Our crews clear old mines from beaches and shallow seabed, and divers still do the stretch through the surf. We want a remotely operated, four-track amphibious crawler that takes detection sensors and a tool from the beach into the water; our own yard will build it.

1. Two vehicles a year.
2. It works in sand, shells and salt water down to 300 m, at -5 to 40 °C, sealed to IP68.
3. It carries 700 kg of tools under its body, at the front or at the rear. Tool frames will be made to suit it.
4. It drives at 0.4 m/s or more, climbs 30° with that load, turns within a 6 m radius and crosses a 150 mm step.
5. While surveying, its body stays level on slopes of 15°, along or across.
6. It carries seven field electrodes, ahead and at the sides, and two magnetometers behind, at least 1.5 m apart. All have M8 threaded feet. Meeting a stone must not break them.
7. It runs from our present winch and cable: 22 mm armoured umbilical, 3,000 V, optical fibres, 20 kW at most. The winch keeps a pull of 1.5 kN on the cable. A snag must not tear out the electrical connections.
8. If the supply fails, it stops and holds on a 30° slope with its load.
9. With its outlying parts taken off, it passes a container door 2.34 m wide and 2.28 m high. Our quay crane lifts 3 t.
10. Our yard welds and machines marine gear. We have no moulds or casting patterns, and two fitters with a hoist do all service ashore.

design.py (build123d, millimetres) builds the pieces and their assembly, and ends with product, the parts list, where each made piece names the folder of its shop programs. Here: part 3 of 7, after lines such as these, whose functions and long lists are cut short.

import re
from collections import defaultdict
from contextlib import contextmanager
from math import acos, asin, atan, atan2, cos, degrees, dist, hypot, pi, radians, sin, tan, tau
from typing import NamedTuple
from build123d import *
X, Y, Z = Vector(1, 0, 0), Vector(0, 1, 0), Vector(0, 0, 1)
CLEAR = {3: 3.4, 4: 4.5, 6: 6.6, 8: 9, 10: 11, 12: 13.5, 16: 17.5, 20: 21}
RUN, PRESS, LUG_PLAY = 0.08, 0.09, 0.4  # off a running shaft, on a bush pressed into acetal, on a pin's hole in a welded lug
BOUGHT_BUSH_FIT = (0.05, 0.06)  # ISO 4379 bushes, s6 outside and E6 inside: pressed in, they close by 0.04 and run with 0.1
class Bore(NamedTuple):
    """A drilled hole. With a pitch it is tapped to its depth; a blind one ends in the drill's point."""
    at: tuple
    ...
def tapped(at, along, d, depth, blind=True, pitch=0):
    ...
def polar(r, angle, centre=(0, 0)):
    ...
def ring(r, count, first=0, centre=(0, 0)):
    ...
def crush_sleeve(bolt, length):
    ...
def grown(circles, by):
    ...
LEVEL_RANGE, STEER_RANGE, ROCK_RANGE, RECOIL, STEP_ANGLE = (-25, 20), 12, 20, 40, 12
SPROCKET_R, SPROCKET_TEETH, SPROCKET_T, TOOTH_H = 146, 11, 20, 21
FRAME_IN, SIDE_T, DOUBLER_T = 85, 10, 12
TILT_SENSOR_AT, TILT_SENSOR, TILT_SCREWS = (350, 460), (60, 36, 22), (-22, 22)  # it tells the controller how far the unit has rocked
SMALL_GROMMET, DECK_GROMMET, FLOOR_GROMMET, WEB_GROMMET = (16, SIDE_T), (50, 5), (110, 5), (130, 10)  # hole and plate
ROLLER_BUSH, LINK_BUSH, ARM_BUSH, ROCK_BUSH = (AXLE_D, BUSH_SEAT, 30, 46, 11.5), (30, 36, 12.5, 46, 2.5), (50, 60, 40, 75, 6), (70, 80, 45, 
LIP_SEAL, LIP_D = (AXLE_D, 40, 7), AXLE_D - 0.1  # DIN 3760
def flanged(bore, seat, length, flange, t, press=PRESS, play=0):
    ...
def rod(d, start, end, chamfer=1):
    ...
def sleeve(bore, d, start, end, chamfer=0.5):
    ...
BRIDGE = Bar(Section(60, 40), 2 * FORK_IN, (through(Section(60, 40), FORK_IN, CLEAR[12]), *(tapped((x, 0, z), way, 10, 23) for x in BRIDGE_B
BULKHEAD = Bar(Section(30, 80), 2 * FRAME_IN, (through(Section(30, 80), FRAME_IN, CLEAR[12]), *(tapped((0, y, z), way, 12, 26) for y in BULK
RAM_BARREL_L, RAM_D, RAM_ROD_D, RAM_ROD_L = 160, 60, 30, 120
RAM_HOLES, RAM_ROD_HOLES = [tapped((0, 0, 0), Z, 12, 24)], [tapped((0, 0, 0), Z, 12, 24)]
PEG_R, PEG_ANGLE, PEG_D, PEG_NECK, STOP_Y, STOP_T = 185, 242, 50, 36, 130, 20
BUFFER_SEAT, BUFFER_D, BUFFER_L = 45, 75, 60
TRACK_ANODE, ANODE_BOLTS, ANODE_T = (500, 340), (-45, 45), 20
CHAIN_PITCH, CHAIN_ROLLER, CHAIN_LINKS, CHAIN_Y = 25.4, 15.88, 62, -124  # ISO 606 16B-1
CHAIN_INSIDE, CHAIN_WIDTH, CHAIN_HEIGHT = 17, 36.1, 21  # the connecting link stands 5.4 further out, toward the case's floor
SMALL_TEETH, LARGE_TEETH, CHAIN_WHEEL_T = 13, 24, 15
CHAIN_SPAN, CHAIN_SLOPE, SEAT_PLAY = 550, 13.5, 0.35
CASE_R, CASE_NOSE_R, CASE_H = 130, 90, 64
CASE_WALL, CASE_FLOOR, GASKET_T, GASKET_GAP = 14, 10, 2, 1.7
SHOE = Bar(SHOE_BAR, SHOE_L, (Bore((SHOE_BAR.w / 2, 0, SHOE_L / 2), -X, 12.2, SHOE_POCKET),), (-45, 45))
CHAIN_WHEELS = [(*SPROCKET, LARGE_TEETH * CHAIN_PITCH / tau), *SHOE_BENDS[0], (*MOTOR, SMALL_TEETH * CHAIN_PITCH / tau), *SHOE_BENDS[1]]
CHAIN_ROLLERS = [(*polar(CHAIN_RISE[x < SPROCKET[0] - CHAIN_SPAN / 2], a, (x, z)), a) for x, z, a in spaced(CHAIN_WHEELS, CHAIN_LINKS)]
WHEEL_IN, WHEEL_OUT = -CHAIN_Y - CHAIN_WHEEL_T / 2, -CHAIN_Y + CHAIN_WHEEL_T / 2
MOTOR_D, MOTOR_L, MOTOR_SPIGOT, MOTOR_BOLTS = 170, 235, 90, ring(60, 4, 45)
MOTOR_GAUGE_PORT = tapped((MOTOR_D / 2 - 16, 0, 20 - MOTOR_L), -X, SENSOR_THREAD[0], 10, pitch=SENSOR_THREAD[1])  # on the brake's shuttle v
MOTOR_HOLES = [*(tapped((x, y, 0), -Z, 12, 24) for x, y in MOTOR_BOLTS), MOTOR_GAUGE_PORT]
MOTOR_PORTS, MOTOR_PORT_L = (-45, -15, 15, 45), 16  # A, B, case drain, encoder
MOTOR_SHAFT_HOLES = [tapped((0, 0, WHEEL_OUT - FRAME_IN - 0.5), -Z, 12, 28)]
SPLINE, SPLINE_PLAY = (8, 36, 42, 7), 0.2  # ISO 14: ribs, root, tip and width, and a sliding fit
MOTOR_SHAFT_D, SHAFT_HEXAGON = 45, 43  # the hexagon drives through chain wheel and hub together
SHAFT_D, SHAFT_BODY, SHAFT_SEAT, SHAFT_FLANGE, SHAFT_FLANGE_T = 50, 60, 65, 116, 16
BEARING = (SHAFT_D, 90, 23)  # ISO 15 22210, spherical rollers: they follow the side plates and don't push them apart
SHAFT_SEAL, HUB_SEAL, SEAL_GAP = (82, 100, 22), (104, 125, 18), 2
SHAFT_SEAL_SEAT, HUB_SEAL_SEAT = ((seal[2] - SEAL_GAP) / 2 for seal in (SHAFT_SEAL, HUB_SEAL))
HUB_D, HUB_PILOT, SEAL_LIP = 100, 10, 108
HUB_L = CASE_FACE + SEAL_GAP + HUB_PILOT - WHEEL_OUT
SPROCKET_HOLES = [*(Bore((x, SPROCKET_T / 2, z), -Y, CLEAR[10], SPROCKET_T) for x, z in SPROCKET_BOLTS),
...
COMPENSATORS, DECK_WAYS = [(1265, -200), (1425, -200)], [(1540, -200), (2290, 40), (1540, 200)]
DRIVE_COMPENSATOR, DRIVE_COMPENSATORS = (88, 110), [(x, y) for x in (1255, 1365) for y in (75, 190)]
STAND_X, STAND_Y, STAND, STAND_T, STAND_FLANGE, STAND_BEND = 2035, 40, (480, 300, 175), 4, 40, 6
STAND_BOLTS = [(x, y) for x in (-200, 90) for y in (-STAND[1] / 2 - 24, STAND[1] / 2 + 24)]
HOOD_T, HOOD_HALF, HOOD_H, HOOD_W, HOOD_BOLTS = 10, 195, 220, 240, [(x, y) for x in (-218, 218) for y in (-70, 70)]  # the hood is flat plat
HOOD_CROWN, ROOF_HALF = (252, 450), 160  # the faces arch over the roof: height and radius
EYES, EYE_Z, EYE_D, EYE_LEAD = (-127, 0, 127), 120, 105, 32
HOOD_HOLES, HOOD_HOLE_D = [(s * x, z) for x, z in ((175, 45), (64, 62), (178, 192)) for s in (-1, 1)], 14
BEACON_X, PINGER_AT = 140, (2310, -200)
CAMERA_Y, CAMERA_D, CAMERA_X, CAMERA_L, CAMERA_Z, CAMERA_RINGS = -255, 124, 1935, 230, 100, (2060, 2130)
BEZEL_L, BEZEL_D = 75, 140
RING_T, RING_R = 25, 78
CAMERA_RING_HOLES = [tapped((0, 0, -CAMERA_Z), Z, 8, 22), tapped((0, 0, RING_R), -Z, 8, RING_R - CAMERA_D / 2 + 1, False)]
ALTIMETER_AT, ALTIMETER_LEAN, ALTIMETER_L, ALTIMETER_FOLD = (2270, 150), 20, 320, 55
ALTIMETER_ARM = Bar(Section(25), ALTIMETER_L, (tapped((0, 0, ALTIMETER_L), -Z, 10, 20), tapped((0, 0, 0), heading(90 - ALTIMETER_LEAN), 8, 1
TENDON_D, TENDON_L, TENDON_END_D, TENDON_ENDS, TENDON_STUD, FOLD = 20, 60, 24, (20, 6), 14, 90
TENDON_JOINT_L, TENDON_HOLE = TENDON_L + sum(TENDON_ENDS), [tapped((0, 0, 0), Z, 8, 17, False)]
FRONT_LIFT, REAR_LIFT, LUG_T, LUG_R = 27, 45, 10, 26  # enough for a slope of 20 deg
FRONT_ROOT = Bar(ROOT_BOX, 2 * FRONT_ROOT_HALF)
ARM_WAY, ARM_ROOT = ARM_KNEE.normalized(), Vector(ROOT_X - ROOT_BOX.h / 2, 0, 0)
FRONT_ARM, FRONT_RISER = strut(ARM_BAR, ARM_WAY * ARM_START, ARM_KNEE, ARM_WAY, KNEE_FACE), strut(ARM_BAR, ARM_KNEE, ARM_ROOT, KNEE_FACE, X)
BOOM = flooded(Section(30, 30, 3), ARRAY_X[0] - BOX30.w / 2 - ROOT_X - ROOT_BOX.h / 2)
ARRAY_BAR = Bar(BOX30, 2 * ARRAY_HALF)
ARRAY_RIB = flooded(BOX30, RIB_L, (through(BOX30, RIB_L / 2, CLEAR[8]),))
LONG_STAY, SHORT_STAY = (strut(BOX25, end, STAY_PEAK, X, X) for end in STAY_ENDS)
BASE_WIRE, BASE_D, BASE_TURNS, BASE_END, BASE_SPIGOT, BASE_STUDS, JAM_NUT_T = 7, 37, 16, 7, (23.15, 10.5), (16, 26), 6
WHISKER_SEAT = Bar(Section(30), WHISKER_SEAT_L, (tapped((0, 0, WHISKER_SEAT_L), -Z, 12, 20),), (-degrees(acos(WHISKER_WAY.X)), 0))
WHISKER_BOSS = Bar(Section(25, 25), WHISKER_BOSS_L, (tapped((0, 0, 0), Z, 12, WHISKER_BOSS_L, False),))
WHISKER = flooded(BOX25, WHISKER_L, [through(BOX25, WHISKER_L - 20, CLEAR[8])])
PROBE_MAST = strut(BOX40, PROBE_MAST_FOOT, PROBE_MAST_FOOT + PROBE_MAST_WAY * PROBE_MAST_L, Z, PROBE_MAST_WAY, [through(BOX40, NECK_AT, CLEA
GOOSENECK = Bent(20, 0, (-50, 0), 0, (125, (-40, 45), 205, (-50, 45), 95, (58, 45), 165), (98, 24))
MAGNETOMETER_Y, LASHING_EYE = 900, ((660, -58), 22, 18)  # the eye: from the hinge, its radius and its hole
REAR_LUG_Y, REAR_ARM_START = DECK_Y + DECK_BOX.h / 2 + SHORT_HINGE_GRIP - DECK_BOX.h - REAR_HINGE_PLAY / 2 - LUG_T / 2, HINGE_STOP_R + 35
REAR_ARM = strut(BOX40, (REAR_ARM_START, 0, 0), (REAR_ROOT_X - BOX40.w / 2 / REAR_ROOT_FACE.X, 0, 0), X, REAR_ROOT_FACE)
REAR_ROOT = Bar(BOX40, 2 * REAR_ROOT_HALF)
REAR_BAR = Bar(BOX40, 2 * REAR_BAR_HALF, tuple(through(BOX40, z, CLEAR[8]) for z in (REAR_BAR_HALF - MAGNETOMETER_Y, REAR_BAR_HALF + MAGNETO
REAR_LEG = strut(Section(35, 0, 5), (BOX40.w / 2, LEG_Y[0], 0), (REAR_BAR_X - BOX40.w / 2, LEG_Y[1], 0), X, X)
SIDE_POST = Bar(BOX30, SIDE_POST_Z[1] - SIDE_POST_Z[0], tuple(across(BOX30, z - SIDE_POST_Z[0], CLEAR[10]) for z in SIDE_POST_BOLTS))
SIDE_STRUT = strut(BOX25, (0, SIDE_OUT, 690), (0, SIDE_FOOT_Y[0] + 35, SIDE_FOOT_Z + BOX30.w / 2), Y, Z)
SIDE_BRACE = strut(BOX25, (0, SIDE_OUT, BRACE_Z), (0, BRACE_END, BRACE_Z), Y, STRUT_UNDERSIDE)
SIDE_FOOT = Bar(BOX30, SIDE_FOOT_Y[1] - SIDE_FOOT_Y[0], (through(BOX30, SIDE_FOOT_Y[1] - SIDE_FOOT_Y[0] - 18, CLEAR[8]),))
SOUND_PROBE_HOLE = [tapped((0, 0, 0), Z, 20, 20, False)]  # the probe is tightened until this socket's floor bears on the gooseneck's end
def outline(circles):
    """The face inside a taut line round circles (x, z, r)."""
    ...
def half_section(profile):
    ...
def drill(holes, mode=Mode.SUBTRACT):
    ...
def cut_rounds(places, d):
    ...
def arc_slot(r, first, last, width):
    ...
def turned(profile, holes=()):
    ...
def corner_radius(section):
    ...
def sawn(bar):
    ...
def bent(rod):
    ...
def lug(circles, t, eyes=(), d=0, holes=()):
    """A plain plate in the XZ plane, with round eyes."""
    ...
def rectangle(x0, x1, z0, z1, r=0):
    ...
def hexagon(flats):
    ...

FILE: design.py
def make_sprocket():
    pitch = 360 / SPROCKET_TEETH
    teeth = [c for k in range(SPROCKET_TEETH) for c in ((*polar(SPROCKET_R + TOOTH_H - 9, k * pitch), 9), *((*polar(SPROCKET_R + 5, (k + f) * pitch), -5) for f in (0.28, 0.72)))]
    with BuildPart() as part:
        with BuildSketch(Plane.XZ):
            add(outline(teeth))
            Circle(SPROCKET_R)
            cut_rounds([(0, 0)], SHAFT_SEAT + 0.3)
            cut_rounds(ring(98, 8), 58)
        extrude(amount=SPROCKET_T / 2, both=True)
        drill(SPROCKET_HOLES)
    return part.part


def chain_teeth(count):
    r = CHAIN_PITCH / 2 / sin(pi / count)
    return outline([c for k in range(count) for c in ((*polar(r, k * 360 / count), -CHAIN_ROLLER / 2 - SEAT_PLAY), (*polar(r + 5, (k + 0.5) * 360 / count), 1.5))])


def spline_section(play=0.0):
    ribs, root, tip, width = SPLINE
    flanks = [(r, s * degrees(atan2(width + play, 2 * r))) for r, s in ((root / 2, -1), (tip / 2, -1), (tip / 2, 1), (root / 2, 1))]
    return [polar(r + play / 2, a + k * 360 / ribs) for k in range(ribs) for r, a in flanks]


def make_large_chain_wheel():
    with BuildPart() as part:
        with BuildSketch(Plane.XZ):
            add(chain_teeth(LARGE_TEETH))
            Polygon(*hexagon(SHAFT_HEXAGON), align=None, mode=Mode.SUBTRACT)
            cut_rounds(ring(65, 6), 28)
        extrude(amount=CHAIN_WHEEL_T / 2, both=True)
        drill(LARGE_WHEEL_HOLES)
    return part.part


def make_small_chain_wheel():
    with BuildPart() as part:
        with BuildSketch(Plane.XZ):
            add(chain_teeth(SMALL_TEETH))
            Polygon(*spline_section(), align=None, mode=Mode.SUBTRACT)
        extrude(amount=CHAIN_WHEEL_T / 2, both=True)
    return part.part


def make_chain():
    with BuildPart() as part:
        with BuildSketch(Plane.XZ.offset(CHAIN_INSIDE / 2), Plane.XZ.offset(-CHAIN_WIDTH / 2)):
            add(outline(grown(CHAIN_WHEELS, CHAIN_HEIGHT / 2)))
            add(outline(grown(CHAIN_WHEELS, -CHAIN_HEIGHT / 2)), mode=Mode.SUBTRACT)
        extrude(amount=(CHAIN_WIDTH - CHAIN_INSIDE) / 2)
        with BuildSketch(Plane.XZ):
            with Locations(*(p[:2] for p in CHAIN_ROLLERS)):
                Circle(CHAIN_ROLLER / 2)
        extrude(amount=CHAIN_INSIDE / 2 + 1, both=True)
    return part.part


def make_chain_case():
    with BuildPart() as part:
        with BuildSketch():
            add(outline(CASE))
            cut_rounds([CASE[0][:2]], SEAL_LIP)
        extrude(amount=CASE_H)
        extrude(outline(grown(CASE, -CASE_WALL)), amount=CASE_H - CASE_FLOOR, dir=Z, mode=Mode.SUBTRACT)
        drill([Bore((0, 0, CASE_H), -Z, HUB_SEAL[1], HUB_SEAL_SEAT)])
        drill(CASE_HOLES)
    return part.part


def make_case_gasket():
    with BuildPart() as part:
        with BuildSketch(Plane.XZ):
            add(outline(CASE))
            add(outline(grown(CASE, -CASE_WALL)), mode=Mode.SUBTRACT)
            cut_rounds([*CASE_SCREWS, *CASE_DOWELS], CLEAR[6])
        extrude(amount=GASKET_T / 2, both=True)
    return part.part


def make_wheel_hub():
    with BuildPart() as part:
        revolve(half_section(WHEEL_HUB), Axis.Z)
        with BuildSketch():
            Polygon(*hexagon(SHAFT_HEXAGON), align=None)
        extrude(amount=HUB_L, mode=Mode.SUBTRACT)
        drill(WHEEL_HUB_HOLES)
    return part.part


def make_speed_wheel():
    with BuildPart() as part:
        revolve(half_section(SPEED_WHEEL), Axis.Z)
        with BuildSketch():
            with PolarLocations(SPEED_WHEEL_R, NOTCHES, 180 / NOTCHES):
                RectangleRounded(2 * NOTCH[1], NOTCH[0], NOTCH[2])
        extrude(amount=SPEED_WHEEL_T, mode=Mode.SUBTRACT)
        drill(SPEED_WHEEL_HOLES)
    return part.part


def make_front_bow_leg():
    return lug([(*polar(-FRONT_BOW_TAIL, FRONT_BOW_LEAN, FRONT_BOW), BOW_R), (*FRONT_BOW_TOP, BOW_R)], BOW_T, [*FRONT_BOW_BOLTS, FRONT_BOW_TOP], CLEAR[10])


def make_rear_bow_leg():
    with BuildPart() as part:
        with BuildSketch(Plane.XZ):
            add(outline([(*REAR_BOW, BOW_R), (*REAR_BOW_TOP, BOW_R)]))
            add(outline([(*polar(REAR_BOW_KNEE, REAR_BOW_LEAN, REAR_BOW), BOW_R - 2), (*REAR_BOW_TIP, BOW_R - 2)]))
            cut_rounds([*REAR_BOW_BOLTS, REAR_BOW_TOP, REAR_BOW_TIP], CLEAR[10])
        extrude(amount=BOW_T / 2, both=True)
    return part.part


# ---------------------------------------------------------------- Pieces: suspension
def make_wishbone_cheek():
    return lug([(0, 0, ARM_CHEEK_R), (ARM_CHEEK_L, -18, 12), (ARM_CHEEK_L, 18, 12)], ARM_CHEEK_T, [(0, 0)], BOSS_D + 0.3)


def make_heel_plate():
    """A strut from the heel to the beam's side wall; the cylinder's whole push loads it to 185 MPa."""
    return lug(HEEL_PLATE, STEEL_T, [(0, 0)], BOSS_D + 0.3)


def make_wishbone_boss():
    return turned(ARM_BOSS)


def make_wishbone_end_plate():
    """It keeps the box square; the sea floods in through its hole."""
    half_y, half_z = ARM_BOX.h / 2 - 3, ARM_BOX.w / 2 - 3
    return lug(rectangle(-half_y, half_y, -half_z, half_z, 10), ARM_END_T, [(0, 0)], 30)


def make_lug_pad():
    return lug(rectangle(-LUG_PAD[0] / 2, LUG_PAD[0] / 2, -LUG_PAD[1] / 2, LUG_PAD[1] / 2, 20), STEEL_T)


def make_cylinder_lug():
    foot = ARM_BOX.w / 2 + STEEL_T - LEVEL_FOOT[1]
    return lug([(-70, foot, 0), (70, foot, 0), (0, 0, 34)], LEVEL_LUG_T, [(0, 0)], LEVEL_CYLINDER[0] + LUG_PLAY)


def make_parallel_link(eye=LINK_BUSH[1]):
    with BuildPart() as part:
        with BuildSketch(Plane.XZ):
            Rectangle(ARM_L, LINK_W, align=(Align.MIN, Align.CENTER))
            with Locations((0, 0), (ARM_L, 0)):
                Circle(LINK_R)
                Circle(eye / 2, mode=Mode.SUBTRACT)
        extrude(amount=LINK_T / 2, both=True)
    return part.part


def make_outer_cheek():
    return lug([(YOKE_X[0], -YOKE_GAP, 0), (YOKE_X[1], -YOKE_GAP, 0), (YOKE_X[1], YOKE_GAP, 0), (YOKE_X[0], YOKE_GAP, 0), (0, 0, 58)], STEEL_T, [(0, 0)], ARM_BUSH[0] + LUG_PLAY)


def make_inner_cheek():
    top = YOKE_GAP + YOKE_T
    with BuildPart() as part:
        with BuildSketch(Plane.XZ):
            add(outline([(0, -LINK_DROP, 38), (YOKE_X[1], -top - 10, 0), (YOKE_X[1], top, 0), (YOKE_X[0], top, 0), (0, 0, 58)]))
            cut_rounds([(0, 0)], ARM_BUSH[0] + LUG_PLAY)
            cut_rounds([(0, -LINK_DROP)], LINK_BUSH[0] + LUG_PLAY)
        extrude(amount=STEEL_T / 2, both=True)
    return part.part


def make_kingpin_yoke():
    inner, outer = ARM_Y - ARM_GAP, OUTER_Y + STEEL_T / 2
    return lug([(YOKE_X[0], inner, 0), (YOKE_X[1], inner, 0), (YOKE_X[1], outer + 10, 0), (0, KINGPIN_Y, YOKE_R), (-YOKE_R, outer + 10, 0), (YOKE_X[0], outer - 20, 0)],
               YOKE_T, [(0, KINGPIN_Y)], ARM_BUSH[0] + LUG_PLAY, [Bore((x, YOKE_T / 2, y), -Y, YOKE_WINDOW_D, YOKE_T) for x, y in YOKE_WINDOWS])


def make_upright_web():
    return lug(rectangle(-ARM_GAP, ARM_GAP, -YOKE_GAP, YOKE_GAP), WEB_T)


def make_anchor_lug():
    foot = WEB_X + WEB_T / 2 - STEER_LEVER
    return lug([(foot, -42, 0), (0, 0, STEER_EYE_R), (foot, 42, 0)], STEEL_T, [(0, 0)], STEER_CYLINDER[0] + LUG_PLAY)


def make_steering_lever():
    foot = KNUCKLE_W / 2 - STEER_LEVER
    return lug([(foot, -47, 0), (0, 0, STEER_EYE_R), (foot, 47, 0)], STEEL_T, [(0, 0)], STEER_CYLINDER[0] + LUG_PLAY)


def make_knuckle():
    with BuildPart() as part:
        with Locations((NECK_END, 0, 0)):
            Box(NECK_END + KNUCKLE_W / 2, KNUCKLE_W, 2 * KNUCKLE_HALF, align=(Align.MAX, Align.CENTER, Align.CENTER))
        revolve(half_section(KNUCKLE_NECK).rotate(Axis.Y, 90), Axis.X, mode=Mode.INTERSECT)
        revolve(half_section([(0, -KNUCKLE_HALF), *KNUCKLE_BORE, (0, KNUCKLE_HALF)]), Axis.Z, mode=Mode.SUBTRACT)
        drill(KNUCKLE_HOLES)
    return part.part


def make_stub_axle():
    return turned(STUB_AXLE, STUB_AXLE_HOLES)


def make_stop_plate():
    with BuildPart() as part:
        with BuildSketch(Plane.XZ):
            add(outline([(0, 0, NECK_D / 2 + 14), *((*polar(PEG_R, a - 90), BUFFER_D / 2 + 20) for a in (-ROCK_RANGE, 0, ROCK_RANGE))]))
            cut_rounds([(0, 0)], NECK_D + 0.3)
            arc_slot(PEG_R, -90 - ROCK_RANGE, -90 + ROCK_RANGE, BUFFER_D + 0.4)
        extrude(amount=STOP_T / 2, both=True)
    return part.part


def kept_pin(profile, holes):
    with BuildPart() as part:
        revolve(half_section(profile), Axis.Z)
        split(bisect_by=Plane.YZ.offset(PIN_FLAT), keep=Keep.BOTTOM)
        drill(holes)
    return part.part


def make_wishbone_pin():
    return kept_pin(ARM_PIN, ARM_PIN_HOLES)


def make_kingpin():
    return kept_pin(KINGPIN, KINGPIN_HOLES)


def make_link_pin():
    return turned(LINK_PIN)


def make_clevis_pin():
    return turned(CLEVIS_PIN)


def make_cylinder_pin():
    return turned(LEVEL_PIN)


def make_tool_pin():
    return turned(TOOL_PIN)


def make_tool_spacer():
    return turned(TOOL_SPACER)


def make_hinge_pin():
    return turned(HINGE_PIN)


def make_short_hinge_pin():
    return turned(SHORT_HINGE_PIN)


def make_pin_cap():
    return turned(PIN_CAP)


# ---------------------------------------------------------------- Pieces: chassis
def pivot_eyes():
    cut_rounds([(s * ARM_PIVOT[0], ARM_PIVOT[1]) for s in (-1, 1)], ARM_BUSH[0] + LUG_PLAY)


def make_outer_chassis_plate():
    with BuildPart() as part:
        with BuildSketch(Plane.XZ):
            add(outline(OUTER_CHASSIS))
            for window in OUTER_WINDOWS:
                add(outline(window), mode=Mode.SUBTRACT)
            pivot_eyes()
        extrude(amount=STEEL_T / 2, both=True)
        drill(OUTER_CHASSIS_HOLES)
    return part.part


def make_inner_chassis_plate():
    with BuildPart() as part:
        with BuildSketch(Plane.XZ):
            add(outline(INNER_CHASSIS))
            cut_rounds([(s * x, z) for x, z in (HOSE_WINDOW, LIGHT_WINDOW) for s in (-1, 1)], WEB_GROMMET[0])
            cut_rounds([(s * LOW_WINDOW[0], LOW_WINDOW[1]) for s in (-1, 1)], 80)
            cut_rounds([(s * x, z) for x, z in PLATE_WINDOWS for s in (-1, 1)], 110)
            cut_rounds([(s * x, z) for x, z in TOOL_EYES for s in (-1, 1)], TOOL_PIN_D + LUG_PLAY)
            pivot_eyes()
            cut_rounds([(s * ARM_PIVOT[0], ARM_PIVOT[1] - LINK_DROP) for s in (-1, 1)], LINK_BUSH[0] + LUG_PLAY)
        extrude(amount=STEEL_T / 2, both=True)
    return part.part


def make_centre_web():
    half = INNER_Y - STEEL_T / 2
    with BuildPart() as part:
        with BuildSketch(Plane.XZ):
            add(outline(rectangle(-half, half, WEB_FOOT, CHASSIS_Z)))
            with Locations((0, CHASSIS_Z)):
                Rectangle(BOX80.h + 0.3, 2 * BOX80.w, mode=Mode.SUBTRACT)
            cut_rounds(WEB_WINDOWS, WEB_GROMMET[0])
        extrude(amount=STEEL_T / 2, both=True)
    return part.part


def make_side_web():
    return lug(rectangle(-ARM_GAP, ARM_GAP, SIDE_WEB_FOOT, CHASSIS_Z), STEEL_T, [(0, 620), (0, 770)], 110)


def cut_for_tie(at):
    with Locations(at):
        RectangleRounded(BOX80.w + 0.3, BOX80.h + 0.3, corner_radius(BOX80), mode=Mode.SUBTRACT)

def make_tower_plate():
    foot, tie = CHASSIS_TOP - LEVEL_TOP[1], TIE_Z - LEVEL_TOP[1]
    with BuildPart() as part:
        with BuildSketch(Plane.XZ):
            add(outline([(-150, foot, 0), (-100, foot, 0), (-35, -62, -15), (35, -62, -15), (100, foot, 0), (150, foot, 0), (38, tie + 30, 22), (*CRANE_EYE[0], 36), (-38, tie + 30, 22)]))
            cut_rounds([(0, 0)], LEVEL_CYLINDER[0] + LUG_PLAY)
            cut_rounds([CRANE_EYE[0]], CRANE_EYE[1])
            cut_for_tie((0, tie))
        extrude(amount=LEVEL_LUG_T / 2, both=True)
    return part.part


def make_socket_plate():
    """Its notch sits on the top and the back of the front tie."""
    eye, half = (SOCKET_AT[0] + LEVEL_TOP[0], SOCKET_AT[1] - TIE_Z), BOX80.w / 2
    with BuildPart() as part:
        with BuildSketch(Plane.XZ):
            add(outline([(half, 10 - half, 0), (*eye, 32), (10 - half, half + 25, 0), (10 - half, half, 0), (half, half, 0)]))
            cut_rounds([eye], CLEAR[16])
        extrude(amount=STEEL_T / 2, both=True)
    return part.part


def make_floor_plate():
    with BuildPart() as part:
        with BuildSketch(Plane.XZ):
            add(outline(rectangle(*FLOOR_X, -FLOOR_HALF, FLOOR_HALF, 20)))
            cut_rounds([*((POWER_X + x, y) for x, y in POWER_FEET), *((RESERVOIR_X + x, y) for x, y in RESERVOIR_FEET), FILTER_AT], CLEAR[12])
            cut_rounds(FLOOR_WAYS, FLOOR_GROMMET[0])
            cut_rounds([EARTH_BOLT], CLEAR[8])
            for window in FLOOR_WINDOWS:
                add(outline(rectangle(*window, 30)), mode=Mode.SUBTRACT)
        extrude(amount=FLOOR_T / 2, both=True)
    return part.part


def make_manifold():
    with BuildPart() as part:
        Box(*MANIFOLD, align=(Align.CENTER, Align.CENTER, Align.MAX))
        with Locations(*(Plane(Vector(h.at), z_dir=h.along) for h in VALVE_TAPS)):
            add(valve_cavity(), mode=Mode.SUBTRACT)
        for way in GALLERIES:
            drill([way])
        drill(CROSS_WAYS)
        drill(MANIFOLD_TAPS)
    return part.part


def valve_cavity():
    """What the drills, reamers, chamfer mill and tap take out for one valve."""
    with BuildPart() as cavity:
        revolve(half_section(CAVITY), Axis.Z)
        drill([*(Bore((0, 0, 0), Z, d, depth, blind=True) for d, depth in CAVITY_DRILLS), Bore((0, 0, 0), Z, *VALVE_THREAD[:2])], Mode.ADD)
    return cavity.part


def saddle(seat, holes):
    lip = (POD_R ** 2 - SADDLE_TOP ** 2) ** 0.5 + 20
    with BuildPart() as part:
        with BuildSketch(Plane.XZ):
            right = [(SADDLE_HALF - 60, -seat), (SADDLE_HALF, -seat), (SADDLE_HALF, SADDLE_FOOT - seat), (lip, SADDLE_FOOT - seat), (lip, SADDLE_TOP)]
            belly = [(SADDLE_HALF - 60, -POD_R - 25)] * (seat < POD_R + 25)
            Polygon(*belly, *right, *((-x, z) for x, z in [*belly, *right][::-1]), align=None)
            Circle(POD_R, mode=Mode.SUBTRACT)
        extrude(amount=SADDLE_T / 2, both=True)
        drill(holes)
    return part.part


def make_front_saddle():
    return saddle(FRONT_SADDLE_SEAT, FRONT_SADDLE_HOLES)


def make_rear_saddle():
    return saddle(REAR_SADDLE_DROP, REAR_SADDLE_HOLES)


def make_front_band():
    return bent(FRONT_BAND)


def make_rear_band():
    return bent(REAR_BAND)


# ---------------------------------------------------------------- Pieces: pressure housings
def make_housing_tube():
    return turned(POD_TUBE, POD_TUBE_HOLES)


def make_blind_cap():
    return turned(BLIND_CAP, BLIND_CAP_HOLES)


def make_connector_cap():
    with BuildPart() as part:
        revolve(half_section(CONNECTOR_CAP), Axis.Z)
        drill(CONNECTOR_WAYS)
        drill(CONNECTOR_CAP_HOLES)
    return part.part


def make_cable_plate():
    return lug([(POD_R - 25, -110, 10), (335, -125, 15), (335, 110, 15), (270, 215, 15), (POD_R - 25, 190, 10)], TRAY_T, TIE_SCREWS, CLEAR[6])


def unit_feet(unit):
    (x, y), (length, width, _) = unit
    return [(x + i * (length / 2 - 12), y + j * (width / 2 - 12)) for i in (-1, 1) for j in (-1, 1)]


def tray_screws(units):
    return [*(foot for unit in units for foot in unit_feet(unit)), *((RUNNER_X, y) for y in RUNNER_SCREWS)]


def tray(units, holes=()):
    with BuildPart() as part:
        with BuildSketch(Plane.XZ) as side:
            Polygon((0, TRAY_Z - TRAY_T), (TRAY_L, TRAY_Z - TRAY_T), (TRAY_L, TRAY_Z), (TRAY_T, TRAY_Z), (TRAY_T, TRAY_Z + TRAY_LIP), (0, TRAY_Z + TRAY_LIP), align=None)
            for corner, r in (((0, TRAY_Z - TRAY_T), TRAY_BEND + TRAY_T), ((TRAY_T, TRAY_Z), TRAY_BEND)):
                fillet(side.vertices().sort_by_distance(corner)[0], r)
        extrude(amount=TRAY_W / 2, both=True)
        drill([Bore((0, y, TRAY_SCREW_Z), X, CLEAR[8], TRAY_T) for y in TRAY_SCREWS])
        drill([*(Bore((x, y, TRAY_Z), -Z, CLEAR[6], TRAY_T) for x, y in tray_screws(units)), Bore((*TRAY_EARTH, TRAY_Z), -Z, CLEAR[8], TRAY_T), *holes])
    return part.part


def make_control_tray():
    return tray(CONTROL_UNITS, CONTROL_TRAY_HOLES)


def make_power_tray():
    return tray(POWER_UNITS)


def make_tray_runner():
    with BuildPart() as part:
        with BuildSketch(Plane.XZ):
            Circle(RUNNER_R)
            with Locations((0, TRAY_Z - TRAY_T)):
                Rectangle(TRAY_W - 20, RUNNER_R, align=(Align.CENTER, Align.MAX), mode=Mode.INTERSECT)
        extrude(amount=RUNNER_T / 2, both=True)
        drill(RUNNER_HOLES)
    return part.part


def make_valve_driver_board():
    with BuildPart() as part:
        with BuildSketch():
            Rectangle(*BOARD[:2])
            cut_rounds(BOARD_SCREWS, 3.2)
        extrude(amount=BOARD[2])
    return part.part


def box_rim(inset):
    return rectangle(inset - TERMINAL_BOX[0] / 2, TERMINAL_BOX[0] / 2 - inset, inset - TERMINAL_BOX[1] / 2, TERMINAL_BOX[1] / 2 - inset, BOX_CORNER + BOX_WALL - inset if inset else 10)


def make_termination_box():
    with BuildPart() as part:
        extrude(outline(box_rim(0)), amount=TERMINAL_BOX[2], dir=Z)
        extrude(outline(box_rim(BOX_WALL)).moved(Pos(Z=BOX_FLOOR)), amount=TERMINAL_BOX[2], dir=Z, mode=Mode.SUBTRACT)
        with BuildSketch(Plane.XY.offset(TERMINAL_BOX[2])):
            add(outline(box_rim(LID_GROOVE_INSET)))
            add(outline(box_rim(LID_GROOVE_INSET + GROOVE_W)), mode=Mode.SUBTRACT)
        extrude(amount=-LID_GROOVE_DEPTH, mode=Mode.SUBTRACT)
        drill(TERMINAL_BOX_HOLES)
    return part.part


def make_box_lid():
    return lug(box_rim(PANE_INSET), LID_T)


def make_lid_frame():
    with BuildPart() as part:
        with BuildSketch():
            add(outline(box_rim(0)))
            add(outline(box_rim(BOX_WALL)), mode=Mode.SUBTRACT)
        extrude(amount=FRAME_T)
        extrude(outline(box_rim(PANE_INSET - PANE_PLAY)), amount=LID_T, dir=Z, mode=Mode.SUBTRACT)
        drill(LID_HOLES)
    return part.part


# ---------------------------------------------------------------- Pieces: upper frame, deck and outriggers
def make_umbilical_guide():
    return bent(GUIDE)


def make_guide_plate():
    return lug(GUIDE_PLATE, GUIDE_PLATE_T, [TAG_EYE[0]], TAG_EYE[1], GUIDE_PLATE_HOLES)


def bracket(limbs, holes, foot):
    """Slim limbs between points, standing on a foot."""
    with BuildPart() as part:
        with BuildSketch(Plane.XZ):
            add(outline(foot))
            for a, b in limbs:
                add(outline([(*a, BRACKET_R), (*b, BRACKET_R)]))
        extrude(amount=BRACKET_T / 2, both=True)
        drill(holes)
    return part.part


def make_front_bracket():
    lamp, camera, sonar = map(clamp_screws, (FRONT_LAMP, FRONT_CAMERA, SONAR))
    return bracket([lamp, camera, sonar, (lamp[1], camera[1]), ((-20, 30), sonar[0])], FRONT_BRACKET_HOLES, [(-35, 0, 0), (45, 0, 0), (*lamp[1], BRACKET_R - 2)])


def make_lamp_bracket():
    lamp = clamp_screws(FAR_LAMP)
    return bracket([lamp], LAMP_BRACKET_HOLES, [(-20, 0, 0), (60, 0, 0), (*lamp[1], BRACKET_R - 2)])


def make_mast_lamp_plate():
    x, z = MAST_LAMP[0]
    return lug([(0, -70, 0), (x, z - CLAMP_PITCH / 2, BRACKET_R), (x, z + CLAMP_PITCH / 2, BRACKET_R), (0, z + CLAMP_PITCH / 2, 0)], BRACKET_T, holes=MAST_LAMP_PLATE_HOLES)


def make_mast_camera_plate():
    camera = clamp_screws(MAST_CAMERA)
    return bracket([camera], MAST_CAMERA_PLATE_HOLES, [(0, -340, 0), (*camera[0], BRACKET_R - 2), (0, -280, 0)])


def make_deck_plate():
    (x0, x1, x2), half, tongue = DECK_PLATE_X, DECK_Y + DECK_BOX.h / 2 - 10, DECK_Y - 55
    with BuildPart() as part:
        with BuildSketch(Plane.XZ):
            add(outline(rectangle(x0, x1, -half, half, 10)))
            add(outline(rectangle(x0, x2, -tongue, tongue, 10)))
            cut_rounds([*((STAND_X + x, STAND_Y + y) for x, y in STAND_BOLTS), *((x, CAMERA_Y) for x in CAMERA_RINGS), *COMPENSATORS, *DRIVE_COMPENSATORS, PINGER_AT, ALTIMETER_AT], CLEAR[8])
            cut_rounds([(x + b, 0) for x in (VALVE_JUNCTION_X, DECK_JUNCTION_X) for b in JUNCTION_BOLTS], CLEAR[8])
            cut_rounds([(DECK_BOLT_X, 0), *DECK_WAYS], DECK_GROMMET[0])
        extrude(amount=DECK_T / 2, both=True)
    return part.part


def make_sensor_stand():
    (length, width, height), t = STAND, STAND_T
    right = [(width / 2 - t, height - t), (width / 2 - t, 0), (width / 2 + STAND_FLANGE, 0), (width / 2 + STAND_FLANGE, t), (width / 2, t), (width / 2, height)]
    with BuildPart() as part:
        with BuildSketch(Plane.YZ) as hat:
            Polygon(*right, *((-y, z) for y, z in right[::-1]), align=None)
            for s in (-1, 1):
                for k, r in ((0, STAND_BEND), (1, STAND_BEND + t), (4, STAND_BEND), (5, STAND_BEND + t)):
                    fillet(hat.vertices().sort_by_distance((s * right[k][0], right[k][1]))[0], r)
        extrude(amount=length / 2, both=True)
        drill([*(Bore((x, y, t), -Z, CLEAR[8], t) for x, y in STAND_BOLTS), *(Bore((x, y, height), -Z, CLEAR[8], t) for x, y in HOOD_BOLTS)])
    return part.part


def hood_face(eye, leads=False):
    right = [(STAND[0] / 2, 0, 0), (STAND[0] / 2 - 15, 30, 15), (HOOD_HALF + 20, 95, -20), (HOOD_HALF - 20, HOOD_H - 15, 20)]
    with BuildPart() as part:
        with BuildSketch(Plane.XZ):
            add(outline([*right, (0, HOOD_CROWN[0] - HOOD_CROWN[1], HOOD_CROWN[1]), *((-x, z, r) for x, z, r in right[::-1])]))
            cut_rounds([(x, EYE_Z) for x in EYES], eye)
            if leads:
                cut_rounds([(x, EYE_Z + EYE_LEAD) for x in EYES], 20)
            cut_rounds(HOOD_HOLES, HOOD_HOLE_D)
            with Locations(*((x, HOOD_H - 28) for x in (-110, 0, 110)), *((x, 30) for x in (-90, 90))):
                SlotOverall(80, 20, mode=Mode.SUBTRACT)
        extrude(amount=HOOD_T / 2, both=True)
    return part.part


def make_hood_front():
    return hood_face(EYE_D)


def make_hood_back():
    return hood_face(CLEAR[12], leads=True)


def make_hood_base():
    return lug(rectangle(-STAND[0] / 2, STAND[0] / 2, -HOOD_W / 2 - 10, HOOD_W / 2 + 10, 10), HOOD_T, HOOD_BOLTS, CLEAR[8])


def make_hood_roof():
    return lug(rectangle(-ROOF_HALF, ROOF_HALF, HOOD_T - HOOD_W / 2, HOOD_W / 2 - HOOD_T), HOOD_T, [(BEACON_X, 0)], CLEAR[8])


def make_camera_ring():
    with BuildPart() as part:
        with BuildSketch(Plane.XZ):
            add(outline([(-30, -CAMERA_Z, 0), (30, -CAMERA_Z, 0), (0, 0, RING_R)]))
            cut_rounds([(0, 0)], CAMERA_D + 0.4)
        extrude(amount=RING_T / 2, both=True)
        drill(CAMERA_RING_HOLES)
    return part.part


def hinge_lug(rest, lift, tail):
    """The stop pin runs in its curved slot, from where it stands at rest; the arm is welded along its tail."""
    ends = [(*polar(HINGE_STOP_R, a), LUG_R) for a in (rest - lift, rest)]
    with BuildPart() as part:
        with BuildSketch(Plane.XZ):
            add(outline([(0, 0, LUG_R + 4), tail, *ends] if rest > lift else [(0, 0, LUG_R), ends[0], tail, ends[1]]))
            cut_rounds([(0, 0)], HINGE_HOLE)
            arc_slot(HINGE_STOP_R, rest - lift, rest, HINGE_HOLE)
        extrude(amount=LUG_T / 2, both=True)
    return part.part


def make_front_hinge_lug():
    tail = ARM_WAY * 200
    return hinge_lug(90, FRONT_LIFT, (tail.X, tail.Z, LUG_R))


def make_rear_hinge_lug():
    return hinge_lug(0, REAR_LIFT, (REAR_ARM_START + 100, 0, 16))


def make_lashing_eye():
    (x, z), r, hole = LASHING_EYE
    return lug([(x, z, r), (x + 35, -BOX40.w / 2, 0), (x - 35, -BOX40.w / 2, 0)], LUG_T, [(x, z)], hole)


def make_gooseneck():
    return bent(GOOSENECK)


# ---------------------------------------------------------------- Pieces: sawn from stock
def make_fork_bridge():
    return sawn(BRIDGE)


def make_link_batten():
    return sawn(LINK_BATTEN)


def make_chain_shoe():
    return sawn(SHOE)


def make_keeper():
    return sawn(KEEPER)


def make_ram_bulkhead():
    return sawn(BULKHEAD)


def make_bow_bar():
    return sawn(BOW_BAR)


def make_short_post():
    return sawn(SHORT_POST)


def make_long_post():
    return sawn(LONG_POST)


def make_wishbone_beam():
    return sawn(ARM_BEAM)


def make_heel_bar():
    return sawn(HEEL_BAR)


def make_spine():
    return sawn(SPINE)


def make_long_beam():
    return sawn(LONG_BEAM)


def make_short_beam():
    return sawn(SHORT_BEAM)


def make_tail_beam():
    return sawn(TAIL_BEAM)


def make_tow_beam():
    return sawn(TOW_BEAM)


def make_tower_tie():
    return sawn(TOWER_TIE)


def make_nose_beam():
    return sawn(NOSE_BEAM)


def make_housing_bearer():
    return sawn(POD_BEARER)


def make_hanger():
    return sawn(HANGER)


def make_top_rail():
    return sawn(TOP_RAIL)


def make_sill():
    return sawn(SILL)


def make_post():
    return sawn(POST)


def make_raked_post():
    return sawn(RAKED_POST)


def make_knee_post():
    return sawn(KNEE_POST)


def make_knee_brace():
    return sawn(KNEE_BRACE)


def make_cross_rail():
    return sawn(CROSS_RAIL)


def make_mast():
    return sawn(MAST)


def make_lamp_pad():
    return sawn(RAIL_LAMP_PAD)


def make_bail_leg():
    return sawn(BAIL_LEG)


def make_bail_bar():
    return sawn(BAIL_BAR)


def make_clamp_foot():
    return sawn(CLAMP_FOOT)


def make_deck_rail():
    return sawn(DECK_RAIL)


def make_deck_cross_member():
    return sawn(DECK_CROSS)


def make_altimeter_arm():
    return sawn(ALTIMETER_ARM)


def make_front_root_bar():
    return sawn(FRONT_ROOT)


def make_front_arm():
    return sawn(FRONT_ARM)


def make_front_riser():
    return sawn(FRONT_RISER)


def make_probe_mast():
    return sawn(PROBE_MAST)


def make_boom():
    return sawn(BOOM)


def make_array_bar():
    return sawn(ARRAY_BAR)


def make_array_rib():
    return sawn(ARRAY_RIB)


def make_long_stay():
    return sawn(LONG_STAY)


def make_short_stay():
    return sawn(SHORT_STAY)


def make_whisker():
    return sawn(WHISKER)


def make_whisker_seat():
    return sawn(WHISKER_SEAT)


def make_whisker_boss():
    return sawn(WHISKER_BOSS)


def make_rear_arm():
    return sawn(REAR_ARM)


def make_rear_root_bar():
    return sawn(REAR_ROOT)


def make_rear_leg():
    return sawn(REAR_LEG)


def make_rear_bar():
    return sawn(REAR_BAR)


def make_side_post():
    return sawn(SIDE_POST)


def make_side_strut():
    return sawn(SIDE_STRUT)


def make_side_brace():
    return sawn(SIDE_BRACE)


def make_side_foot():
    return sawn(SIDE_FOOT)


def make_crush_sleeve(bolt, length):
    return sawn(crush_sleeve(bolt, length))


# ---------------------------------------------------------------- Bought parts
HEXAGON = {6: (10, 4, 5.2), 8: (13, 5.3, 6.8), 10: (16, 6.4, 8.4), 12: (18, 7.5, 10.8), 16: (24, 10, 14.8), 20: (30, 12.5, 18)}  # across flats, head, nut


def make_bolt(d, length):
    with BuildPart() as part:
        with BuildSketch():
            RegularPolygon(HEXAGON[d][0] / 2, 6, major_radius=False)
        extrude(amount=HEXAGON[d][1])
        Cylinder(d / 2, length, align=(Align.CENTER, Align.CENTER, Align.MAX))
    return part.part


def make_grease_nipple():
    with BuildPart() as part:
        add(screw_in(6, 5, 7, 3, None))
        revolve(half_section([(0, 3), (3, 3), (2.2, 6), (3.25, 7.5), (2.2, 10), (0, 10)]), Axis.Z)
    return part.part


def make_lip_seal():
    _, d, width = LIP_SEAL
    lip, r = LIP_D / 2, d / 2 + 0.1
    return turned([(lip + 1, 0), (r, 0, 0.4), (r, width), (r - 1.5, width), (r - 1.5, 2), (lip + 2.2, 2), (lip + 2.2, width - 1), (lip + 0.7, width - 1), (lip, width - 2)])


def make_taper_plug(d, length):
    with BuildPart() as part:
        revolve(half_section(rod(d, -length, 0, 0.5)), Axis.Z)
        with BuildSketch():
            RegularPolygon(d / 4, 6, major_radius=False)
        extrude(amount=-length / 2, mode=Mode.SUBTRACT)
    return part.part


def make_screw(d, length, button=False):
    head, key = {3: (5.5, 2.5), 6: (10, 5), 8: (13, 6)}[d]
    top = [(7, 0), (7, 0.7), (5.6, 2.6), (2.9, 4.4), (0, 4.4)] if button else [(head / 2, 0), (head / 2, d), (0, d)]
    with BuildPart() as part:
        revolve(half_section([(0, -length), (d / 2, -length), (d / 2, 0), *top]), Axis.Z)
        with BuildSketch(Plane.XY.offset(top[-1][1])):
            RegularPolygon((key - button) / 2 - 0.05, 6, major_radius=False)
        extrude(amount=-top[-1][1] * 0.55, mode=Mode.SUBTRACT)
    return part.part


def make_lock_nut(d):
    flats, _, high = HEXAGON[d]
    with BuildPart() as part:
        with BuildSketch():
            RegularPolygon(flats / 2, 6, major_radius=False)
        extrude(amount=high)
        Cylinder(0.45 * flats, high + 0.3 * d, align=(Align.CENTER, Align.CENTER, Align.MIN))
        Hole(d / 2)
    return part.part


def make_plain_nut(d, flats, high):
    with BuildPart() as part:
        with BuildSketch():
            RegularPolygon(flats / 2, 6, major_radius=False)
            Circle(d / 2, mode=Mode.SUBTRACT)
        extrude(amount=high)
    return part.part


def make_bush(*sizes):
    return turned(flanged(*sizes, *BOUGHT_BUSH_FIT))


def make_grommet(hole, plate):
    r, half = hole / 2, plate / 2
    lip = [(r - 3, half + 2, 1), (r + 2, half + 2), (r + 2, half), (r + 0.1, half)]
    return turned([*((x, -z, *edge) for x, z, *edge in lip), *lip[::-1]])


def make_rubber_mount():
    return turned([(0, -20), (6, -20), (6, 0), (MOUNT_D / 2, 0), (MOUNT_D / 2, MOUNT_T), (0, MOUNT_T)], MOUNT_HOLE)


def make_ring(bore, d, width):
    return turned([(bore / 2, 0), (d / 2, 0), (d / 2, width), (bore / 2, width)])


def make_face_seal_half(bore, d, width):
    """Its lapped face lies on z = 0, and its rubber cone grips the seat."""
    return turned([(bore / 2, 0.5), (d / 2 - 5, 0), (d / 2 - 2.5, 0), (d / 2 - 2.5, 3), (d / 2 + 0.02, 4), (d / 2 + 0.02, width / 2, 0.5), (d / 2 - 5, width / 2), (bore / 2, width / 2 - 2)])


def make_bearing_inner_ring():
    return turned([(BEARING[0] / 2, 0), (35, 0), (37, BEARING[2] / 2), (35, BEARING[2]), (BEARING[0] / 2, BEARING[2])])


def make_bearing_outer_ring():
    return turned([(35.05, 0), (BEARING[1] / 2, 0), (BEARING[1] / 2, BEARING[2]), (35.05, BEARING[2]), (37.05, BEARING[2] / 2)])


def make_o_ring(groove, cord):
    with BuildPart() as part:
        Torus((groove + cord) / 2, cord / 2)
    return part.part


def make_lid_o_ring():
    line = outline(box_rim(LID_GROOVE_INSET + GROOVE_W / 2)).outer_wire()
    with BuildPart() as part:
        with BuildSketch(Plane(line @ 0, z_dir=line % 0)):
            Circle(CORD / 2)
        sweep(path=line)
    return part.part

def make_track_motor():
    r = MOTOR_D / 2
    with BuildPart() as part:
        revolve(half_section([(0, -MOTOR_L), (r - 22, -MOTOR_L, 3), (r - 22, 40 - MOTOR_L), (r - 8, 40 - MOTOR_L, 3), (r - 8, -120), (r, -120, 3), (r, 0, 3), (MOTOR_SPIGOT / 2, 0),
                              (MOTOR_SPIGOT / 2, SIDE_T, 1), (MOTOR_SHAFT_D / 2, SIDE_T), (MOTOR_SHAFT_D / 2, -40), (0, -40)]), Axis.Z)
        with Locations(*((x, 0, -MOTOR_L) for x in MOTOR_PORTS)):
            Cylinder(11, MOTOR_PORT_L, align=(Align.CENTER, Align.CENTER, Align.MAX))
        with Locations(Plane(Vector(MOTOR_GAUGE_PORT.at), z_dir=X)):
            Cylinder(12, 10, align=(Align.CENTER, Align.CENTER, Align.MAX))
        drill(MOTOR_HOLES)
    return part.part


def make_motor_shaft():
    with BuildPart() as part:
        revolve(half_section(rod(MOTOR_SHAFT_D - RUN, -39.9, WHEEL_IN - FRAME_IN)), Axis.Z)
        with BuildSketch(Plane.XY.offset(WHEEL_IN - FRAME_IN)):
            Polygon(*spline_section(-SPLINE_PLAY), align=None)
        extrude(amount=CHAIN_WHEEL_T - 0.5)
        drill(MOTOR_SHAFT_HOLES)
    return part.part


def make_speed_sensor():
    with BuildPart() as part:
        with BuildSketch():
            add(outline(rectangle(-14, hypot(*SENSOR_SCREW) - SPEED_WHEEL_R - SENSOR_GAP, -13, 13, 4)))
            cut_rounds([(0, 0)], CLEAR[6])
        extrude(amount=15)
    return part.part


def make_tilt_sensor():
    with BuildPart() as part:
        Box(*TILT_SENSOR, align=(Align.CENTER, Align.CENTER, Align.MIN))
        fillet(part.edges().filter_by(Axis.Z), 6)
        drill([Bore((x, 0, 0), Z, CLEAR[6], TILT_SENSOR[2]) for x in TILT_SCREWS])
    return part.part


def make_tension_ram():
    with BuildPart() as part:
        revolve(half_section([(0, 0), (RAM_D / 2, 0, 2), (RAM_D / 2, RAM_BARREL_L, 2), (RAM_ROD_D / 2, RAM_BARREL_L), (RAM_ROD_D / 2, 45), (0, 45)]), Axis.Z)
        with Locations((RAM_D / 2 + 18, 0, RAM_BARREL_L / 2 + 10)):
            Cylinder(22, 100)
        drill(RAM_HOLES)
    return part.part


def make_ram_rod():
    return turned(rod(RAM_ROD_D - RUN, 0, RAM_ROD_L), RAM_ROD_HOLES)


def cylinder_eye(pin, r, width):
    with Locations(Plane.XZ):
        Cylinder(r, width)
        Cylinder(pin / 2, width, mode=Mode.SUBTRACT)


def make_barrel(sizes):
    pin, r, width, d, start, end, rod_d, _ = sizes
    with BuildPart() as part:
        revolve(half_section([(0, start), (d / 2, start, 3), (d / 2, end, 3), (rod_d / 2, end), (rod_d / 2, start + 8), (0, start + 8)]), Axis.Z)
        Box(1.4 * r, width - 2, start, align=(Align.CENTER, Align.CENTER, Align.MIN))
        with Locations((0, d / 2 + 6, (start + end) / 2 - 15)):
            Box(30, 24, 100)
        cylinder_eye(pin, r, width)
        drill([gauge_port(sizes)])
    return part.part


def make_piston_rod(pin, r, width, d, start, end, rod_d, rod_l):
    with BuildPart() as part:
        revolve(half_section([(0, 0), (width / 2 - 1, 0), (width / 2 - 1, r + 8), ((rod_d - RUN) / 2, r + 14), ((rod_d - RUN) / 2, rod_l), (0, rod_l)]), Axis.Z)
        cylinder_eye(pin, r, width)
    return part.part


def make_power_unit():
    with BuildPart() as part:
        with Locations(Plane((-300, 0, 160), x_dir=Z, z_dir=X)):
            add(turned([(0, 0), (120, 0, 10), (120, 30), (140, 30, 5), (140, 500, 5), (100, 500), (100, 540, 5), (75, 540), (75, 700, 10), (0, 700)]))
        with Locations(*((x, 0, 0) for x in {x for x, _ in POWER_FEET})):
            Box(60, 280, 60, align=(Align.CENTER, Align.CENTER, Align.MIN))
        with Locations((60, 0, 300)):
            Box(120, 120, 60)
        drill(POWER_HOLES)
    return part.part


def make_reservoir():
    with BuildPart() as part:
        with Locations(Plane((0, -260, 135), x_dir=Z, z_dir=Y)):
            add(turned([(0, 0), (120, 0, 4), (120, 25), (108, 25), (108, 495), (120, 495), (120, 520, 4), (0, 520)]))
        with Locations(*((0, y, 0) for y in {y for _, y in RESERVOIR_FEET})):
            Box(140, 40, 60, align=(Align.CENTER, Align.CENTER, Align.MIN))
        drill(RESERVOIR_HOLES)
    return part.part


def make_filter():
    return turned([(0, 0), (55, 0, 3), (55, 70, 3), (45, 70), (45, 320, 15), (0, 320)], FOOT_HOLE)


def screw_in(d, length, flats, hexagon, body, bore=0):
    """A threaded stem under a hexagon, and a round body (d, length) on it."""
    with BuildPart() as part:
        with BuildSketch():
            RegularPolygon(flats / 2, 6, major_radius=False)
        extrude(amount=hexagon)
        Cylinder(d / 2, length, align=(Align.CENTER, Align.CENTER, Align.MAX))
        if body:
            Cylinder(body[0] / 2, hexagon + body[1], align=(Align.CENTER, Align.CENTER, Align.MIN))
        if bore:
            Hole(bore / 2)
    return part.part


def make_valve():
    """Each land carries its own O-ring, just behind the cone that leads it in."""
    lands = [p for (_, z), (d, _) in CAVITY_STEPS for p in ((d / 2 - 1.5, -z), (d / 2 - 1.5, -z - 2), (d / 2 - 0.03, -z - 2), (d / 2 - 0.03, -z - 8), (d / 2 - 1.5, -z - 8))]
    with BuildPart() as part:
        add(screw_in(VALVE_THREAD[0], 12.5, 27, 10, None))
        revolve(half_section([(0, lands[-1][1]), *lands[::-1], (lands[0][0], 10), (19, 10, 2), (19, 45), (16, 45), (16, 48), (19, 48), (19, 83, 2), (0, 83)]), Axis.Z)
    return part.part


def make_anode():
    return lug([(-25, -85, 12), (25, -85, 12), (70, 10, 10), (-70, 10, 10)], ANODE_T, [(x, 0) for x in ANODE_BOLTS], CLEAR[10])


def make_depth_probe():
    with BuildPart() as part:
        with Locations((0, 0, 0)):
            Box(130, 30, 10, align=(Align.CENTER, Align.CENTER, Align.MIN))
        with Locations(Plane((-205, 0, 22), x_dir=Z, z_dir=X)):
            add(turned(rod(36, 0, 150, 4)))
        drill([Bore((s * (PROBE_BOLTS[1] - PROBE_BOLTS[0]) / 2, 0, 10), -Z, CLEAR[10], 10) for s in (-1, 1)])
    return part.part


def unit_earth(unit):
    """The earth terminal of a power unit, on the face toward the cap"""
    length, _, height = unit[1]
    return tapped((-length / 2, 30, height - 25), X, 6, 12)


def unit_holes(unit):
    return [tapped((x - unit[0][0], y - unit[0][1], 0), Z, 6, 14) for x, y in unit_feet(unit)] + [unit_earth(unit)] * (unit in POWER_UNITS)


def make_tray_unit(unit):
    with BuildPart() as part:
        Box(*unit[1], align=(Align.CENTER, Align.CENTER, Align.MIN))
        chamfer(part.edges().group_by(Axis.Z)[-1], 4)
        drill(unit_holes(unit))
    return part.part


def make_junction_box():
    length, width, height = JUNCTION
    with BuildPart() as part:
        Box(length, width, height, align=(Align.CENTER, Align.CENTER, Align.MIN))
        fillet(part.edges().filter_by(Axis.Z), 8)
        with Locations(*((x, 0, height / 2) for x in OUTLETS)):
            Cylinder(7, width + 2 * OUTLET_L, rotation=(90, 0, 0))
        with Locations((0, 0, height / 2)):
            Cylinder(12, length + 2 * OUTLET_L, rotation=(0, 90, 0))
        with Locations(*((x, 0, height) for x in OIL_PORTS)):
            Cylinder(5, 2 * OUTLET_L)
        drill(JUNCTION_HOLES)
    return part.part


def make_terminal_strip():
    with BuildPart() as part:
        Box(200, 50, 8, align=(Align.CENTER, Align.CENTER, Align.MIN))
        with GridLocations(22, 0, 6, 1):
            Box(20, 46, 50, align=(Align.CENTER, Align.CENTER, Align.MIN))
        drill([Bore((x, 0, 8), -Z, CLEAR[6], 8) for x in TERMINAL_SCREWS])
    return part.part


def make_clamp_half():
    with BuildPart() as part:
        with BuildSketch(Plane.XZ):
            Rectangle(CLAMP[0], CLAMP[2], align=(Align.CENTER, Align.MIN))
            cut_rounds([(0, CLAMP_AXIS)], LAMP_D + 0.1)
        extrude(amount=CLAMP[1] / 2, both=True)
        for d, depth in ((CLEAR[6], CLAMP[2]), (11, CLAMP_SINK)):
            drill([Bore((s * CLAMP_PITCH / 2, 0, 0), Z, d, depth) for s in (-1, 1)])
    return part.part


def make_armour_socket():
    with BuildPart() as part:
        Box(SOCKET_W, SOCKET_W, 50)
        revolve(half_section([(0, 25), (SOCKET_W / 2 - 2, 25), (18, SOCKET_L, 2), (0, SOCKET_L)]), Axis.Z)
        Hole(UMBILICAL_D / 2 + 0.5)
        drill(SOCKET_HOLES)
    return part.part


def make_weak_link():
    d, height, eye = WEAK_LINK
    with BuildPart() as part:
        revolve(half_section(rod(d, 0, height, 2)), Axis.Z)
        with Locations(Plane((0, 0, height + eye), z_dir=Y)):
            Torus(eye, 5)
        drill(FOOT_HOLE)
    return part.part


def make_lamp(bezel):
    r, half = LAMP_D / 2, LAMP_L / 2
    return turned([(0, -half - 20), (10, -half - 20), (10, -half), (r, -half, 6), (r, half - 35), (bezel / 2, half - 30), (bezel / 2, half, 2), (bezel / 2 - 7, half), (bezel / 2 - 7, half - 5), (0, half - 5)])


def make_can(d, length, neck=0, holes=BASE_HOLE):
    """A round unit that stands on its tapped foot, with a neck on top."""
    return turned([(0, 0), (d / 2, 0, 2), (d / 2, length - 12), (d / 2 + 4, length - 12), (d / 2 + 4, length, 2)] + [(18, length), (18, length + neck, 3)] * bool(neck) + [(0, length + neck)], holes)


def make_electrode(stem, d, length):
    return turned([(0, 0), (9, 0), (9, stem), (d / 2, stem, 3), (d / 2, stem + length, 5), (0, stem + length)], BASE_HOLE)


def make_magnetometer():
    """Its housing's foot is a dished polyethylene skid."""
    return turned([(0, 0), (14, 0), (14, 20), (60, 20, 3), (60, 77), (22, 97), (0, 97)], BASE_HOLE)


def make_tendon_socket():
    return turned(rod(TENDON_END_D, 0, TENDON_ENDS[0]), TENDON_HOLE)


def make_tendon():
    return turned(rod(TENDON_D, TENDON_ENDS[0], TENDON_ENDS[0] + TENDON_L, 0.5))


def make_tendon_stud():
    start = TENDON_JOINT_L - TENDON_ENDS[1]
    return turned([(0, start), (TENDON_END_D / 2, start, 1), (TENDON_END_D / 2, TENDON_JOINT_L), (4, TENDON_JOINT_L), (4, TENDON_JOINT_L + TENDON_STUD), (0, TENDON_JOINT_L + TENDON_STUD)])


def make_base_end(stud_l):
    return screw_in(12, stud_l, 36, BASE_END, BASE_SPIGOT)


def make_base_coil():
    """Close-wound; its end turns grip the spigots of foot and head."""
    with BuildPart() as part:
        with BuildLine() as wire:
            Helix(BASE_WIRE, (BASE_TURNS - 1) * BASE_WIRE, (BASE_D - BASE_WIRE) / 2, (0, 0, BASE_END + BASE_WIRE / 2))
        with BuildSketch(Plane(wire.line @ 0, z_dir=wire.line % 0)):
            Circle(BASE_WIRE / 2 - 0.05)
        sweep(is_frenet=True)
    return part.part


def make_deck_camera():
    r, length = EYE_D / 2 - 0.5, HOOD_W - HOOD_T
    return turned([(0, 0), (r, 0, 2), (r, length, 1), (r - 8, length), (r - 12, length - 12), (0, length - 12)], FOOT_HOLE)


def make_survey_camera():
    r = CAMERA_D / 2
    return turned([(0, 8), (r - 10, 8), (r - 10, BEZEL_L), (r, BEZEL_L), (r, CAMERA_L, 6), (12, CAMERA_L), (12, CAMERA_L + 25), (0, CAMERA_L + 25)])


def make_camera_bezel():
    return turned(sleeve(CAMERA_D - 20, BEZEL_D, 0, BEZEL_L, 3))


def make_sound_probe():
    return turned([(0, 0), (22, 0, 3), (22, 60), (34, 66), (34, 120, 6), (0, 120)], SOUND_PROBE_HOLE)


# ---------------------------------------------------------------- Putting it together
NUT_TRAVEL, PIECE_TRAVEL, GROUP_TRAVEL = 50, 400, 1500
places, bodies, joins, joints, loops, couples, stops, springs, drives, steps = defaultdict(list), defaultdict(list, chassis=[]), [], [], [], [], [], [], [], [[]]
gauges, earths = {}, {}  # the pressure sensor and the earth screw that a piece carries
